# Swivel caster for light trolleys

**Who needs it and why**
- People who build or repair light trolleys, benches and furniture, and buy in hardware shops.
- They want a cheap swivel caster that follows the push by itself and is kind to indoor floors.

**Business**
- 200,000 a year.
- Factory cost of €1.50 at most, packed.

**Load and duty**
- Carries 500 N at up to 4 km/h, on trips of up to 100 m.
- Stands 750 N at rest without permanent set.
- While carrying 500 N, takes either of these without permanent set: a 300 N kerb knock at axle height, or a 150 N sideways push at the floor.
- Crosses a 5 mm door strip at full load with a horizontal push of 270 N or less.

**Fit**
- Floor to mounting face: 130 ± 3 mm unloaded, to match rigid casters on the same deck.
- Fixed by four M8 screws. Existing decks have them on squares of 52 to 58 mm.
- The deck's pad is 85 mm square. Nothing may stand above the mounting face.
- Screw ends and nuts hang up to 14 mm below that face, and the turning parts must clear them.
- Turns all round without a stop, and sweeps a radius of 90 mm at most.
- Mass: 520 g at most.

**Surroundings**
- Indoors, -10 to +40 °C, on floors that are mopped but not hosed.
- Must not mark light floors or clatter on tiles.
- Hair and thread must be kept away from the axle.

**Open**
- Construction, materials, processes and suppliers.

## Design

## What the floor does to the swivel

The wheel must trail behind the swivel axis, or it won't line itself up. A longer offset gives a side push more lever, but also a wider sweep and more tilt. With a 100 mm wheel, a 40 mm offset reaches the 90 mm sweep limit and tilts the fork with 500 N × 40 mm = 20 N m. I take 30 mm: the sweep is 80 mm and the tilt 15 N m.

The kerb knock is worse. It acts 68 mm below the ball races, so the moment grows to 300 × 68 + 500 × 30 = 35,400 N mm, or 35 N m. The swivel is designed round this case.

The door strip sets the wheel. For a rigid wheel of radius R and a strip of height h, the push is 500 × √(2Rh − h²)/(R − h). A 100 mm wheel needs 242 N. An 80 mm wheel needs 277 N, which is too much. A 125 mm wheel leaves only 5 mm for the swivel.

## The main choices

| Choice | Taken | Alternative | Why it loses |
|---|---|---|---|
| Swivel bearing | Two ball rows, above and below the fork's crown | One row | The floor's push lies 30 mm off the axis, so the ball circle would have to exceed 60 mm; it would run into the nuts, which start about 29 mm from the axis |
| Fork | Pressed 2 mm steel | Moulded glass-filled nylon | At about 6 GPa it needs ∛(210/6) = 3.3 times the thickness for equal stiffness, so 6.5 mm legs, and steel tracks as well |
| Wheel bearing | Greased plain bore on a steel sleeve | Ball bearings | More bought parts against a €1.50 target, for walking pace |
| Upper track | In a separate cap | Struck into the top plate | The plate would need hardening, and a shield would still be missing |

## Two rows in little height

The fork's crown is the moving race for both rows. The upper balls run on its shoulder, on a 37 mm circle. The lower balls run under its raised middle, on a 26.3 mm circle. Nesting the rows like this puts their centres 3.5 mm apart in height; on equal circles they would be 6.2 mm apart.

Taking each row's force at its outermost ball, balance under the kerb knock gives at least 1.33 kN up through the upper row and 0.83 kN down on the lower. The real forces spread over several balls. Full rows of 4.5 mm balls, 25 above and 18 below, share them without a cage.

The tracks have a 2.4 mm radius, against the ball's 2.25 mm, and in the cap and crown they are coined in, so that they wrap each ball on both sides. Each row has 0.05 mm of play. The lower cup has a boss that rises through the crown and bears on the cap. Its height, 8.69 mm to the track, sets the play, and it takes the riveting force past the balls. But the sheet's thickness alone can vary by more than 0.05 mm, so the balls aren't surely free yet: limits for crown and boss have to be worked out, or cups sorted to suit.

A 10 mm kingpin clamps plate, cap and cup. Its 2.8 mm head sits in a 3 mm dish, 0.2 mm below the mounting face.

## Keeping clear of the screws

The fork passes under the deck screws as it turns. If its channel ran out level with the crown's shoulder, it would lie 12 mm below the mounting face and hit them. A ledge drops it to 16.5 mm, and still leaves 11 mm over the wheel.

The plate is 75 mm square. Its 14 × 8.5 mm diagonal slots take screw squares from 51 to 59 mm.

Mass keeps the strip at 2 mm. One more millimetre adds 40 g to the plate alone (5,100 mm² × 1 mm × 7.85 g/cm³), and more to the fork, whose sheet is larger. The margin is 50 g. So the plate gets its strength from its steel. The kerb knock stresses it to an estimated 230 MPa, which would leave S235 only 2% in hand; S355MC, made for cold forming, has a margin of 355/230 = 1.5.

## A wheel that runs free between clamped legs

The sleeve is 31.5 mm long and the hub 30.8 mm, so the nut clamps legs, guards and sleeve while the hub keeps 0.7 mm of float. The legs stand 0.5 mm wider than the wheel set, and the nut springs them shut. At 8 N m the bolt pulls up to 8/(0.2 × 0.008) = 5 kN, less what the drag of the nut's nylon ring takes. With friction of 0.15 at both ends, the clamp holds up to 1.5 kN across the axle before anything slips.

This nut alone keeps the wheel on, so full thread must pass its nylon ring. Legs, wheel set and nut take up 4 + 32.5 + 8 = 44.5 mm. An M8 × 45 bolt would end about flush with the nut; the M8 × 50 stands 5.5 mm out.

The bore sees 500/(14 × 30.8) = 1.2 MPa on average, and slides at 0.16 m/s at 4 km/h. That would suit grease and short trips, not continuous running, but the bore's draft gathers the load on its middle. The pressure and heat there have still to be worked out.

The soft tyre grips a polypropylene core by fusion, two flanges, two fins and four cross keys. The fins also keep the rubber under 8 mm thick, so that it cools quickly. Twelve ribs, 18 mm across the wheel, stiffen the web against the side push. The core is an impact-resistant copolymer, because plain PP turns brittle near 0 °C. Domed guards cover the core's recesses, with a 2.5 mm gap round them.

## Pieces and how 200,000 a year are made

| Piece | Material | Process | What it asks of the shape |
|---|---|---|---|
| Top plate | S355MC, 2 mm | Blank, press, pierce, zinc | Shallow dish with sloping walls |
| Race cap, race cup | DC01, 2 mm | Draw, strike the track, pierce, case-harden, zinc, bake | One thickness, rounded bends |
| Fork | DC01, 2 mm | Draw, restrike, trim, pierce; harden the crown only; zinc, bake | No undercut along the draw; legs stay soft enough to spring |
| Kingpin | C10C | Cold-head, zinc, rivet | Soft tail with a pointed end |
| Wheel core | Impact-resistant PP copolymer | Injection mould, two side jaws for the rim | Walls near 3 mm, draft |
| Tyre | TPE, 80 Shore A | Inject over the core | Parting line at the tread's middle, shallow grooves |
| Sleeve | S235 tube, 14 × 1.5 mm | Part off, chamfer, zinc | Outside stays as drawn |
| Thread guards (2) | DC01, 0.5 mm | Draw, emboss, pierce, nickel-chrome | Shallow flutes, flat seat |

Bought parts are the 43 balls, an M8 × 50 bolt and an M8 nylon-insert lock nut.

## Building the swivel upside down

1. Stand the kingpin on its head; add plate and cap.
2. Grease the cap, lay in the upper balls and lower the fork onto them.
3. Grease the crown, lay in the lower balls, add the cup and rivet the kingpin inside its boss.
4. Mould the tyre on the core, insert the greased sleeve and plug in the guards.
5. Slide the wheel set between the legs, insert the bolt and tighten the nut to 8 N m.

Each row of balls is thus laid in a hollow.

## Check against the brief

| Target | Verdict |
|---|---|
| €1.50 | Not costed: pieces, assembly and packing must all be priced; pressed races, loose balls, the plain bore and the PP core serve it |
| 500 N at 4 km/h, 100 m trips | To be tested, bore wear above all |
| 750 N at rest | Missed: no sure margin under the upper tracks, where the estimate is 260 MPa in steel that yields at 250 to 350. Creep of the core and flats on the tyre are to be tested |
| 300 N kerb knock | Missed, with little or no margin in two places: estimates reach 320 MPa under the upper tracks (yield 250 to 350) and 195 MPa in the fork (yield about 200 expected, but only 140 is sure). The top plate, at 230 MPa, has a margin of 1.5 |
| 150 N side push | Missed: estimated margin only 1.2 to 1.4 in the fork, and none if its steel yields at 140 MPa; in the core 1.2 to 1.4 with plain PP, and less with the weaker copolymer, above all at 40 °C |
| 5 mm strip, 270 N | Met by calculation: 242 N for a rigid wheel without friction, or 500 × tan(25.8° + 1.2°) = 255 N with friction of 0.15 in the bore |
| Height 130 ± 3 mm | Met: 130 mm, or 129.3 mm with all play taken up |
| M8 squares of 52 to 58 mm | Met: 51 to 59 mm |
| 85 mm pad, nothing above the face | Met: 75 mm; rivet 0.2 mm below |
| Screws 14 mm below the face | Met: 16.5 mm |
| Full turn, 90 mm sweep | Met: no stop; about 80 mm |
| 520 g | Met: 470 g |
| -10 to +40 °C, mopped floors | Missed when warm: PP softens, and the core's ribs aren't worked out for 40 °C. To be tested in the cold, for which the copolymer is chosen, and on wet floors, as the races are shielded, not sealed |
| No marks or clatter | To be tested; the soft tyre serves both |
| Hair and thread | To be tested; the 2.5 mm gap is open, and a wider guard must narrow it if hair gets through |

Tests alone won't supply the missing strength. The fork needs a drawing steel that surely yields well above 195 MPa, and its crown and the race cap a core that does so well above 320 MPa once hardened; grade and hardening have to be worked out, and will weigh on the €1.50. The wheel core needs a copolymer grade that is tough at -10 °C, and ribs worked out for its strength at 40 °C, which may cost grams. The list of pieces above and the model that follows still have DC01 in fork and cap, and the model's ribs aren't worked out for the copolymer; all of this must be put right before the caster is released.

Two more weak spots stay open. Hard kerb blows can mark the ball tracks, so the depth of their hardened case must be worked out for the most loaded ball. The bore's draft opens its play from 0.2 mm in the middle to 0.47 mm at the mouths, so the wheel can rock a little; the core needs less draft there, or a bore sized after moulding.

design.py (build123d, millimetres) builds the pieces and their assembly, and ends with product, the parts list, where each made piece names the folder of its shop programs. Its other words: bodies: what moves as one, the first standing still; joins: how the copies of a body hold; joints: a tree, each at 0 in the pose drawn; order: each copy with the way it comes from, and how far; show: about six seconds of the product at work; stands: false if it is held, hung or bolted down; mounted: what a wall, door or bench holds; set: formed after fitting; part_of: the larger machine; carries: the load of its use; yearly: how many are made in a year; spec: the ratings, loads, sizes and flows of such a product.

FILE: design.py
"""Swivel plate caster with a 100 mm rubber-tyred wheel and two rows of loose balls."""
from math import cos, pi, radians, sin, tan

from build123d import *


HEIGHT, OFFSET = 130, 30  # floor to mounting face; swivel axis to axle

# Top plate: its slots take M8 screws on a square of 51 to 59
PLATE_W, PLATE_T, PLATE_R = 75, 2, 4
SLOT_PITCH, SLOT_L, SLOT_W = 55, 14, 8.5
DISH_D, DISH_H = 34, 3

# Ball races
BALL_D, UPPER_BALLS, LOWER_BALLS = 4.5, 25, 18
TRACK_R, COIN = 2.4, 0.2  # the tracks are coined in, so that they wrap each ball on both sides
RACE_PLAY = 0.05  # of each row: little, so that many balls share the load
CAP_D, CAP_H = 48, 6.5
CAP_TOP_D, CAP_STEP, CAP_SLOPE, CREASE_R, RIM_SLOPE = 32.5, 0.8, 40, 1, 10  # the raised middle, and the crease round it
CAP_T = 2
CUP_D, CUP_T, CUP_SLOPE = 34, 2, 40

# Fork
FORK_T, BEND_R, BLEND_R = 2, 3, 1.5
SKIRT_D, FORK_W = 43, 37
LEDGE_DROP, LEDGE_END = 4.6, 33
EYE_R, BACK_ANGLE = 9, 56
SKIRT_H, NAPE_R = 14, 4  # the skirt's edge at the back
CROWN_SLOPE, LIP_SLOPE, CROWN_HOLE = 52, 20, 23

# Kingpin: one rivet that draws plate, cap and cup together
PIN_D, PIN_PLAY, ROOT_R, PIN_POINT = 10, 0.2, 0.2, 0.8
HEAD_D, HEAD_H, HEAD_R, RIVET_D, RIVET_H, RIVET_R = 22, 2.8, 1, 15, 3, 2

# Wheel
WHEEL_D, WHEEL_W, TYRE_EDGE_R, TREAD_DRAFT = 100, 25, 2.5, 2
SEAM_W, SEAM_H = 0.8, 0.3
GROOVES, GROOVE_W, GROOVE_SLOPE, GROOVE_MARGIN = 120, 1.7, 14, 0.3
GROOVE_TWIST = 360 / (pi * WHEEL_D)  # degrees a millimetre: a helix of 45 degrees
RIM_D, RECESS_D, RECESS_EDGE_R = 74, 60, 1.5
MARK_D, MARK_H, MARK_AT, MARK_ANGLE = 3, 0.2, 34.5, 17  # round moulding mark on the rim
WALL, WEB_T, DRAFT = 3, 2.4, 1
RIBS, RIB_T, RIB_H, RIB_R = 12, 1.8, 9, 0.6  # the ribs take a side push at the floor
FIN_D, FIN_T, FIN_GAP = 88, 2.8, 5.6  # two fins on the rim carry the tread, and keep the rubber thin
KEYS, KEY_H = 4, 3.5  # cross keys stop the tyre creeping round
BORE_PLAY, BORE_DRAFT, HUB_FLOAT = 0.2, 0.5, 0.7  # the bore is moulded to size, narrowest in the middle

# Thread guards
GUARD_D, GUARD_SEAT_D, DOME_R = 55, 23, 28
GUARD_T = 0.5
PILOT_H, PILOT_R, PILOT_PLAY = 2, 0.25, 0.3  # the drawn collar that centres a guard in the sleeve
FLUTES, FLUTE_PHASE, FLUTE_FROM, FLUTE_TO, FLUTE_W, FLUTE_SLOPE = 14, 11, 13, 26.5, 5, 24

# Axle: ISO 4017 M8 x 50 bolt and DIN 985 M8 nut
BOLT_D, BOLT_L, BOLT_HEAD_H, HEX_AF = 8, 50, 5.3, 13  # full thread passes the nut's nylon ring
AXLE_HOLE = 8.4  # ISO 273 fine clearance for M8
NUT_H, NUT_HEX_H, COLLAR_D, COLLAR_HOLE, RING_D, LIP_T = 8, 5.5, 12.5, 9.2, 10.6, 0.5
SLEEVE_D, SLEEVE_WALL, SLEEVE_CHAMFER = 14, 1.5, 0.3  # EN 10305 drawn tube
LEG_PLAY = 0.5  # lets the wheel set in; the nut then springs the legs shut on it

# Radii of the two rows, heights over the floor, and the lengths that follow
UPPER_R = SKIRT_D / 2 - BEND_R
CROWN_STEP = 2 * TRACK_R + FORK_T
LOWER_R = UPPER_R - CROWN_STEP * sin(radians(CROWN_SLOPE))
CROWN_RISE = CROWN_STEP * (1 - cos(radians(CROWN_SLOPE)))
LIP_DROP = CROWN_STEP * (1 - cos(radians(LIP_SLOPE)))
AXLE_Z = WHEEL_D / 2
CAP_Z = HEIGHT - PLATE_T - DISH_H
CUP_Z = CAP_Z - CAP_T
SEAT = (BALL_D + RACE_PLAY) / 2  # a ball's centre to the floor of its track
UPPER_Z = CUP_Z - CAP_STEP + COIN - SEAT
CROWN_Z = UPPER_Z - SEAT + COIN
LOWER_Z = CROWN_Z + CROWN_RISE - FORK_T + COIN - SEAT
BOSS_H = CUP_Z - LOWER_Z + SEAT  # the cup's top to its track: this sets the swivel's play
GRIP_L = PLATE_T + CAP_T + CUP_T
LEG_L = CROWN_Z - AXLE_Z
SET_W = FORK_W - 2 * FORK_T - LEG_PLAY
SLEEVE_L = SET_W - 2 * GUARD_T
HUB_L = SLEEVE_L - HUB_FLOAT
BORE_D = SLEEVE_D + BORE_PLAY
SLEEVE_BORE = SLEEVE_D - 2 * SLEEVE_WALL
PILOT_D = SLEEVE_BORE - PILOT_PLAY
CREASE_AT = CAP_TOP_D / 2 + (BEND_R + CREASE_R) * sin(radians(CAP_SLOPE)) - CREASE_R * sin(radians(RIM_SLOPE))

# Top faces of the round pressings, from the axis outward: a length, or (radius, degrees turned upward)
CAP_FACE = [CAP_TOP_D / 2, (BEND_R, -CAP_SLOPE), (CREASE_R, CAP_SLOPE - RIM_SLOPE),
            ((CAP_D / 2 - CREASE_AT) / (1 - sin(radians(RIM_SLOPE))), RIM_SLOPE - 90)]
CROWN_FACE = [LOWER_R - CROWN_STEP * sin(radians(LIP_SLOPE)), (TRACK_R, LIP_SLOPE), (TRACK_R + FORK_T, -LIP_SLOPE - CROWN_SLOPE),
              (TRACK_R, CROWN_SLOPE), (BEND_R, -90)]
CUP_FACE = [LOWER_R - TRACK_R - BEND_R, (BEND_R, -90), BOSS_H - BEND_R - TRACK_R, (TRACK_R, 90 + CUP_SLOPE),
            (BEND_R, -CUP_SLOPE), 4]
GUARD_FACE = [PILOT_D / 2 - GUARD_T - PILOT_R, (PILOT_R, 90), PILOT_H - GUARD_T - 2 * PILOT_R, (PILOT_R + GUARD_T, -90),
              (GUARD_SEAT_D - PILOT_D) / 2 - PILOT_R, (DOME_R, -45)]

UP, DOWN, NEAR, FAR = [0, 0, 1], [0, 0, -1], [0, -1, 0], [0, 1, 0]
ON_FLOOR, HANGING = (Align.CENTER, Align.CENTER, Align.MIN), (Align.CENTER, Align.CENTER, Align.MAX)


def round_form(face, under, depth):
    """The solid below a round pressing's top face (under = 0) or its underside (under = thickness)."""
    with BuildPart() as form:
        with BuildSketch(Plane.XZ):
            with BuildLine():
                edge = Line((0, -under), (face[0], -under))
                for step in face[1:]:
                    if isinstance(step, tuple):
                        radius, turn = step
                        edge = JernArc(edge @ 1, edge % 1, radius + (under if turn > 0 else -under), turn)
                    else:
                        edge = Line(edge @ 1, edge @ 1 + (edge % 1) * step)
                Polyline(edge @ 1, ((edge @ 1).X, -depth), (0, -depth), (0, -under))
            make_face()
        revolve(axis=Axis.Z)
    return form.part


def coined_track(radius, z, way):
    """The ring that coins a ball track into a face at z, upward (way = 1) or downward (way = -1)."""
    return Pos(Z=z + way * (COIN - TRACK_R)) * Solid.make_torus(radius, TRACK_R)


def fork_form():
    """The fork's outside: the round crown and skirt, and the channel of ledge and legs that runs out of them."""
    depth = LEG_L + 2 * EYE_R
    with BuildPart() as form:
        with BuildSketch(Plane.YZ) as channel:
            with Locations((0, -depth)):
                Rectangle(FORK_W, depth - LEDGE_DROP, align=(Align.CENTER, Align.MIN))
            fillet(channel.vertices().group_by(Axis.Y)[-1], BEND_R)
        extrude(amount=OFFSET + 2 * EYE_R)
        add(Pos(Z=CROWN_RISE - LIP_DROP) * Rot(Z=180) * round_form(CROWN_FACE, 0, depth + CROWN_RISE - LIP_DROP))
        junction = form.edges().filter_by_position(Axis.X, 1, SKIRT_D / 2 + 1)
        fillet(junction.filter_by_position(Axis.Z, 1 - depth, 1 - LEDGE_DROP), BLEND_R)
    return form.part


def v_cutter(start, end, up, width, slope, under=0):
    """A straight V from start to end. In a convex face it leaves a groove that is pointed at both ends."""
    root = -under / cos(radians(slope))
    flank = root + width / 2 * tan(radians(slope))
    with BuildPart() as cutter:
        with BuildSketch(Plane((start + end) / 2, x_dir=Vector(up).cross(end - start), z_dir=end - start)):
            Polygon((0, root), (width / 2, flank), (0, flank + 0.5), (-width / 2, flank), align=None)
        extrude(amount=(end - start).length / 2 + 0.3, both=True)
    return cutter.part


def guard_form(under):
    """The fluted dome below the guard's outside (under = 0) or its inside (under = thickness)."""
    start, end = (Vector(r, 0, (DOME_R**2 - (r - GUARD_SEAT_D / 2) ** 2) ** 0.5 - DOME_R) for r in (FLUTE_FROM, FLUTE_TO))
    flute = v_cutter(start, end, UP, FLUTE_W, FLUTE_SLOPE, under)
    with BuildPart() as form:
        add(Pos(Z=-PILOT_H) * round_form(GUARD_FACE, under, 15))
        with PolarLocations(0, FLUTES, FLUTE_PHASE):
            add(flute, mode=Mode.SUBTRACT)
    return form.part


def make_top_plate():
    """Origin: the middle of the mounting face."""
    with BuildPart() as plate:
        with BuildSketch():
            RectangleRounded(PLATE_W, PLATE_W, PLATE_R)
            with PolarLocations(SLOT_PITCH / 2**0.5, 4, 45):
                SlotOverall(SLOT_L, SLOT_W, mode=Mode.SUBTRACT)
        extrude(amount=-PLATE_T)
        with Locations((0, 0, -PLATE_T - DISH_H)):
            Cone(DISH_D / 2, DISH_D / 2 + DISH_H, DISH_H, align=ON_FLOOR)
        with Locations((0, 0, -DISH_H)):
            Cone(DISH_D / 2, DISH_D / 2 + DISH_H, DISH_H, align=ON_FLOOR, mode=Mode.SUBTRACT)
        fillet([e for e in plate.edges().filter_by(GeomType.CIRCLE) if e.radius >= DISH_D / 2], PLATE_T / 2)
        Hole((PIN_D + PIN_PLAY) / 2)
    return plate.part


def make_race_cap():
    """Origin: the middle of the top face."""
    with BuildPart() as cap:
        add(round_form(CAP_FACE, 0, 2 * CAP_H))
        add(round_form(CAP_FACE, CAP_T, 2 * CAP_H), mode=Mode.SUBTRACT)
        split(bisect_by=Plane.XY.offset(-CAP_H))
        add(coined_track(UPPER_R, -CAP_STEP - CAP_T, 1), mode=Mode.SUBTRACT)
        Hole((PIN_D + PIN_PLAY) / 2)
    return cap.part


def make_race_cup():
    """Its boss rises through the crown and bears on the cap. Origin: the middle of that face"""
    with BuildPart() as cup:
        add(round_form(CUP_FACE, 0, 2 * BOSS_H))
        add(round_form(CUP_FACE, CUP_T, 2 * BOSS_H), mode=Mode.SUBTRACT)
        Cylinder(CUP_D / 2, 4 * BOSS_H, mode=Mode.INTERSECT)
        Hole((PIN_D + PIN_PLAY) / 2)
    return cup.part


def make_fork():
    """Origin: on the swivel axis, level with the crown's shoulder."""
    eye, back, top = Vector(OFFSET, -LEG_L), -SKIRT_D, 2 * CROWN_RISE
    heel = eye + Vector(-EYE_R, 0).rotate(Axis.Z, 90 - BACK_ANGLE)
    toe = eye + Vector(EYE_R, 0)
    nape = Vector(heel.X + (SKIRT_H + heel.Y) / tan(radians(BACK_ANGLE)), -SKIRT_H)
    with BuildPart() as fork:
        add(fork_form())
        offset(amount=-FORK_T, openings=[fork.faces().sort_by(Axis.Z)[0], fork.faces().sort_by(Axis.X)[-1]])
        with BuildSketch(Plane.XZ) as side:
            with BuildLine():
                Polyline(toe, (LEDGE_END, -LEDGE_DROP - BEND_R), (LEDGE_END, top), (back, top), (back, -SKIRT_H), nape, heel)
                ThreePointArc(heel, eye + Vector(0, -EYE_R), toe)
            make_face()
            fillet(side.vertices().sort_by_distance(nape)[0], NAPE_R)
            with Locations(eye):
                Circle(AXLE_HOLE / 2, mode=Mode.SUBTRACT)
        extrude(amount=SKIRT_D, both=True, mode=Mode.INTERSECT)
        Cylinder(CROWN_HOLE / 2, 10, mode=Mode.SUBTRACT)
        add([coined_track(UPPER_R, 0, -1), coined_track(LOWER_R, CROWN_RISE - FORK_T, 1)], mode=Mode.SUBTRACT)
    return fork.part


def make_kingpin(riveted=True):
    """Origin: the face of the head that bears in the plate's dish"""
    with BuildPart() as rivet_head:
        Cylinder(RIVET_D / 2, RIVET_H, align=HANGING)
        fillet(rivet_head.edges().sort_by(Axis.Z)[0], RIVET_R)
    with BuildPart() as pin:
        Cylinder(HEAD_D / 2, HEAD_H, align=ON_FLOOR)
        fillet(pin.edges().sort_by(Axis.Z)[-1], HEAD_R)
        Cylinder(PIN_D / 2, GRIP_L, align=HANGING)
        fillet(pin.edges().filter_by(GeomType.CIRCLE).sort_by_distance((0, 0, 0))[0], ROOT_R)
        with Locations((0, 0, -GRIP_L)):
            if riveted:
                add(rivet_head.part)
            else:  # the pointed tail from which that head is spread
                Cylinder(PIN_D / 2, rivet_head.part.volume / (pi / 4 * PIN_D**2), align=HANGING)
                chamfer(pin.edges().sort_by(Axis.Z)[0], PIN_POINT)
    return pin.part


def keyed_rim():
    """The core's rim: a channel that locks the tyre between its two flanges, with fins and cross keys on its floor."""
    floor, lean = RECESS_D / 2 + WALL, WHEEL_W / 2 * tan(radians(DRAFT))
    with BuildPart() as key:
        with BuildSketch(Plane.YZ.offset(floor - 1)):
            Rectangle(WEB_T, WHEEL_W - WALL - 1)
        extrude(amount=KEY_H + 1, taper=DRAFT)
    with BuildPart() as rim:
        with BuildSketch(Plane.XZ) as section:
            Polygon((RECESS_D / 2 - lean, 0), (floor, 0),  # floor of the channel
                    (floor, WHEEL_W / 2 - WALL), (RIM_D / 2, WHEEL_W / 2 - WALL + lean),
                    (RIM_D / 2, WHEEL_W / 2), (RECESS_D / 2, WHEEL_W / 2), align=None)
            with Locations((floor, (FIN_GAP + FIN_T) / 2)):
                Trapezoid(FIN_T, FIN_D / 2 - floor, 90 - DRAFT, rotation=-90, align=(Align.CENTER, Align.MIN))
            corners = section.vertices().group_by(Axis.X)
            fillet(corners[2].sort_by(Axis.Y)[1:] + corners[-1], RIB_R)
            fillet(section.vertices().group_by(Axis.Y)[-1].sort_by(Axis.X)[0], RECESS_EDGE_R)
            mirror(about=Plane.XZ)
        revolve(axis=Axis.Z)
        with PolarLocations(0, KEYS):
            add(key.part)
    return rim.part


def make_wheel_core():
    """Origin: the wheel's middle, with the axle along z."""
    hub_r, lean = BORE_D / 2 + WALL, HUB_L / 2 * tan(radians(DRAFT))
    with BuildPart() as core:
        with BuildSketch(Plane.XZ):  # hub and web
            Polygon((BORE_D / 2, 0), (RECESS_D / 2, 0), (RECESS_D / 2, WEB_T / 2), (hub_r, WEB_T / 2),
                    (hub_r - lean, HUB_L / 2), (BORE_D / 2 + HUB_L / 2 * tan(radians(BORE_DRAFT)), HUB_L / 2), align=None)
            mirror(about=Plane.XZ)
        revolve(axis=Axis.Z)
        add(keyed_rim())
        with BuildSketch():  # ribs
            with PolarLocations((hub_r + RECESS_D / 2) / 2, RIBS, 180 / RIBS):
                Rectangle(RECESS_D / 2 - hub_r + WALL, RIB_T)
        extrude(amount=RIB_H, both=True, taper=DRAFT)
        pockets = core.faces().filter_by(Plane.XY).filter_by(lambda face: abs(face.center().Z) < WEB_T)
        corners = core.edges(Select.NEW).filter_by_position(Axis.Z, 1 - RIB_H, RIB_H - 1)
        fillet(pockets.edges() + corners, RIB_R)
        with Locations(Plane.XY.offset(WHEEL_W / 2)):
            with PolarLocations(MARK_AT, 1, MARK_ANGLE):
                Hole(MARK_D / 2, MARK_H)
    return core.part


def make_tyre():
    """Origin as for the core. The tread has a raised seam and fine slanted grooves."""
    def tread(z):
        return WHEEL_D / 2 - SEAM_H - abs(z) * tan(radians(TREAD_DRAFT)), z

    def on_helix(z):
        return Vector(tread(z)[0], 0, z).rotate(Axis.Z, GROOVE_TWIST * z)

    start, end = on_helix(SEAM_W + GROOVE_MARGIN), on_helix(WHEEL_W / 2 - TYRE_EDGE_R - GROOVE_MARGIN)
    groove = v_cutter(start, end, (start.X + end.X, start.Y + end.Y, 0), GROOVE_W, GROOVE_SLOPE)
    grooves = [place * side * groove for place in PolarLocations(0, GROOVES) for side in (Rot(), Rot(X=180))]
    with BuildPart() as tyre:
        with BuildSketch(Plane.XZ) as section:
            inner_r = (RECESS_D + WALL) / 2
            Polygon((inner_r, 0), (WHEEL_D / 2, 0), (WHEEL_D / 2, SEAM_W / 4), tread(SEAM_W / 2), tread(WHEEL_W / 2),
                    (inner_r, WHEEL_W / 2), align=None)
            fillet(section.vertices().group_by(Axis.Y)[-1].sort_by(Axis.X)[-1], TYRE_EDGE_R)
            mirror(about=Plane.XZ)
        revolve(axis=Axis.Z)
        add(keyed_rim(), mode=Mode.SUBTRACT)
    return tyre.part.cut(Compound(grooves))


def make_thread_guard():
    """Origin: the middle of the face that the leg bears on."""
    with BuildPart() as guard:
        add(guard_form(0))
        add(guard_form(GUARD_T), mode=Mode.SUBTRACT)
        Cylinder(GUARD_D / 2, 20, mode=Mode.INTERSECT)
        Hole(AXLE_HOLE / 2)
    return guard.part


def make_sleeve():
    """The wheel's journal, a little longer than the hub"""
    with BuildPart() as sleeve:
        Cylinder(SLEEVE_D / 2, SLEEVE_L)
        chamfer(sleeve.edges().filter_by(GeomType.CIRCLE), SLEEVE_CHAMFER)
        Hole(SLEEVE_BORE / 2)
    return sleeve.part


def hexagon(height):
    """A hexagon of spanner size, with its corners chamfered at both ends."""
    with BuildPart() as head:
        Cylinder(HEX_AF / 2 + 1.1, height, align=ON_FLOOR)
        chamfer(head.edges().filter_by(GeomType.CIRCLE), 1.1, 0.8)
        with BuildSketch():
            RegularPolygon(HEX_AF / 2, 6, major_radius=False)
        extrude(amount=height, mode=Mode.INTERSECT)
    return head.part


def make_bolt():
    with BuildPart() as bolt:
        add(hexagon(BOLT_HEAD_H))
        with Locations((0, 0, -BOLT_L)):
            Cylinder(BOLT_D / 2, BOLT_L, align=ON_FLOOR)
        chamfer(bolt.edges().sort_by(Axis.Z)[0], 0.6)
    return bolt.part


def make_nut_insert():
    with BuildPart() as ring:
        with Locations((0, 0, NUT_HEX_H)):
            Cylinder(RING_D / 2, NUT_H - NUT_HEX_H - LIP_T, align=ON_FLOOR)
        Hole(BOLT_D / 2)
    return ring.part


def make_nut():
    with BuildPart() as nut:
        Cylinder(COLLAR_D / 2, NUT_H, align=ON_FLOOR)
        fillet(nut.edges().sort_by(Axis.Z)[-1], 1)
        add(hexagon(NUT_HEX_H))
        Hole(BOLT_D / 2)
        with Locations((0, 0, NUT_HEX_H)):
            Cylinder(COLLAR_HOLE / 2, NUT_H, align=ON_FLOOR, mode=Mode.SUBTRACT)
        add(make_nut_insert(), mode=Mode.SUBTRACT)
    return nut.part


def on_axle(y, facing=-1, turn=0):
    """A place on the axle, with the piece's z toward -y or +y."""
    return Location((OFFSET, y, AXLE_Z), (-90 * facing, 0, turn))


if __name__ == "__main__":
    ball, guard = Sphere(BALL_D / 2), make_thread_guard()
    assembly = Compound(children=[
        Location((0, 0, HEIGHT)) * make_top_plate(),  # Top plate-1
        Location((0, 0, CAP_Z)) * make_race_cap(),  # Race cap-1
        Location((0, 0, CUP_Z)) * make_race_cup(),  # Race cup-1
        Location((0, 0, HEIGHT - DISH_H)) * make_kingpin(),  # Kingpin-1
        *[Pos(Z=UPPER_Z) * place * ball for place in PolarLocations(UPPER_R, UPPER_BALLS)],  # Ball
        *[Pos(Z=LOWER_Z) * place * ball for place in PolarLocations(LOWER_R, LOWER_BALLS)],  # Ball
        Location((0, 0, CROWN_Z)) * make_fork(),  # Fork-1
        on_axle(0) * make_wheel_core(),  # Wheel core-1
        on_axle(0) * make_tyre(),  # Tyre-1
        on_axle(0) * make_sleeve(),  # Sleeve-1
        on_axle(-SET_W / 2) * guard,  # Thread guard-1
        on_axle(SET_W / 2, 1) * guard,  # Thread guard-2
        on_axle(FORK_W / 2, 1) * make_bolt(),  # Axle bolt-1
        on_axle(-FORK_W / 2, turn=30) * make_nut(),  # Lock nut-1
        on_axle(-FORK_W / 2) * make_nut_insert(),  # Nut insert-1
    ])

balls = [f"Ball-{n + 1}" for n in range(UPPER_BALLS + LOWER_BALLS)]
product = {
    "name": "Swivel plate caster, 100 mm",
    "yearly": 200000,

    "pieces": {
        "Top plate": {"folder": "top_plate", "material": "steel S355MC", "finish": "zinc steel"},
        "Race cap": {"folder": "race_cap", "material": "steel DC01", "finish": "zinc steel"},
        "Race cup": {"folder": "race_cup", "material": "steel DC01", "finish": "zinc steel"},
        "Kingpin": {"folder": "kingpin", "material": "cold-heading steel C10C", "finish": "zinc steel", "set": True},
        "Fork": {"folder": "fork", "material": "steel DC01", "finish": "zinc steel"},
        "Wheel core": {"folder": "wheel_core", "material": "PP copolymer", "finish": "#94712c plastic"},
        "Tyre": {"folder": "tyre", "material": "TPE", "finish": "#16607f rubber"},
        "Sleeve": {"folder": "sleeve", "material": "mild steel S235", "finish": "zinc steel"},
        "Thread guard": {"folder": "thread_guard", "material": "steel DC01", "finish": "chrome"},
        "Ball": {"bought": f"BALL {BALL_D}"},
        "Axle bolt": {"bought": f"ISO4017 M{BOLT_D}x{BOLT_L}", "finish": "zinc steel"},
        "Lock nut": {"bought": "DIN 985 M8 lock nut", "material": "steel", "finish": "zinc steel",
                     "threads": [{"male": False, "d": BOLT_D, "pitch": 1.25, "from": [0, 0, 0], "to": [0, 0, NUT_HEX_H]}]},
        "Nut insert": {"bought": "DIN 985 M8 lock nut", "material": "PA6", "finish": "black plastic"},
    },
    "bodies": {
        "plate": ["Top plate-1", "Race cap-1", "Race cup-1", "Kingpin-1", *balls],
        "fork": ["Fork-1", "Sleeve-1", "Thread guard-1", "Thread guard-2", "Axle bolt-1", "Lock nut-1", "Nut insert-1"],
        "wheel": ["Wheel core-1", "Tyre-1"],
    },
    "joins": [["Kingpin-1", "Race cup-1", "stake"], ["Tyre-1", "Wheel core-1", "overmould"]],
    "joints": [
        {"name": "swivel", "type": "hinge", "on": "plate", "moves": "fork", "at": [0, 0, CROWN_Z], "axis": UP},
        {"name": "wheel", "type": "hinge", "on": "fork", "moves": "wheel", "at": [OFFSET, 0, AXLE_Z], "axis": NEAR},
    ],

    "order": [  # both races and the hub's bore get lithium grease, which is no piece
        {"put": ["Kingpin-1"]},  # the swivel is built upside down, so that each row of balls is laid in a hollow
        {"put": ["Top plate-1"], "from": DOWN, "travel": 20},
        {"put": ["Race cap-1"], "from": DOWN, "travel": 20},
        *[{"put": [name], "from": DOWN, "travel": 20} for name in balls[:UPPER_BALLS]],
        {"put": ["Fork-1"], "from": DOWN, "travel": 20},
        *[{"put": [name], "from": DOWN, "travel": 90} for name in balls[UPPER_BALLS:]],
        {"put": ["Race cup-1"], "from": DOWN, "travel": 90},  # then the kingpin's tail is riveted over, inside the boss
        {"group": "wheel set", "steps": [
            {"put": ["Wheel core-1"]},
            {"put": ["Tyre-1"], "from": NEAR, "travel": 30},
            {"put": ["Sleeve-1"], "from": NEAR, "travel": 40},
            {"put": ["Thread guard-1"], "from": NEAR, "travel": 15},
            {"put": ["Thread guard-2"], "from": FAR, "travel": 15}]},
        {"put": ["@wheel set"], "from": DOWN, "travel": 70},
        {"put": ["Axle bolt-1"], "from": FAR, "travel": 55},
        {"put": ["Lock nut-1", "Nut insert-1"], "from": NEAR, "travel": 15},  # one bought nut, tightened to 8 N m
    ],
    "show": [
        {"move": {"wheel": 360}, "seconds": 1.5, "steady": True},
        {"move": {"swivel": 180, "wheel": 540}, "seconds": 1.5},
        {"move": {"wheel": 900}, "seconds": 1.5, "steady": True},
        {"move": {"swivel": 360, "wheel": 1080}, "seconds": 1.5},
    ],
    "stands": False,
    "mounted": ["Top plate-1"],
    "part_of": "trolley",
    "carries": [{"on": ["Tyre-1"], "newtons": 500, "way": UP, "at": [OFFSET, 0, 0]}],  # the floor pushes under the axle
    "spec": {"size": [PLATE_W / 2 + OFFSET + WHEEL_D / 2, PLATE_W, HEIGHT], "grams": 470,
             "mates": [["Top plate-1", f"holes {SLOT_PITCH}"]],
             "loads": [{"on": "Tyre-1", "newtons": 300, "way": [1, 0, 0], "at": [OFFSET - WHEEL_D / 2, 0, AXLE_Z]},  # a kerb
                       {"on": "Tyre-1", "newtons": 150, "way": FAR, "at": [OFFSET, 0, 0]}]},  # a side push at the floor
}
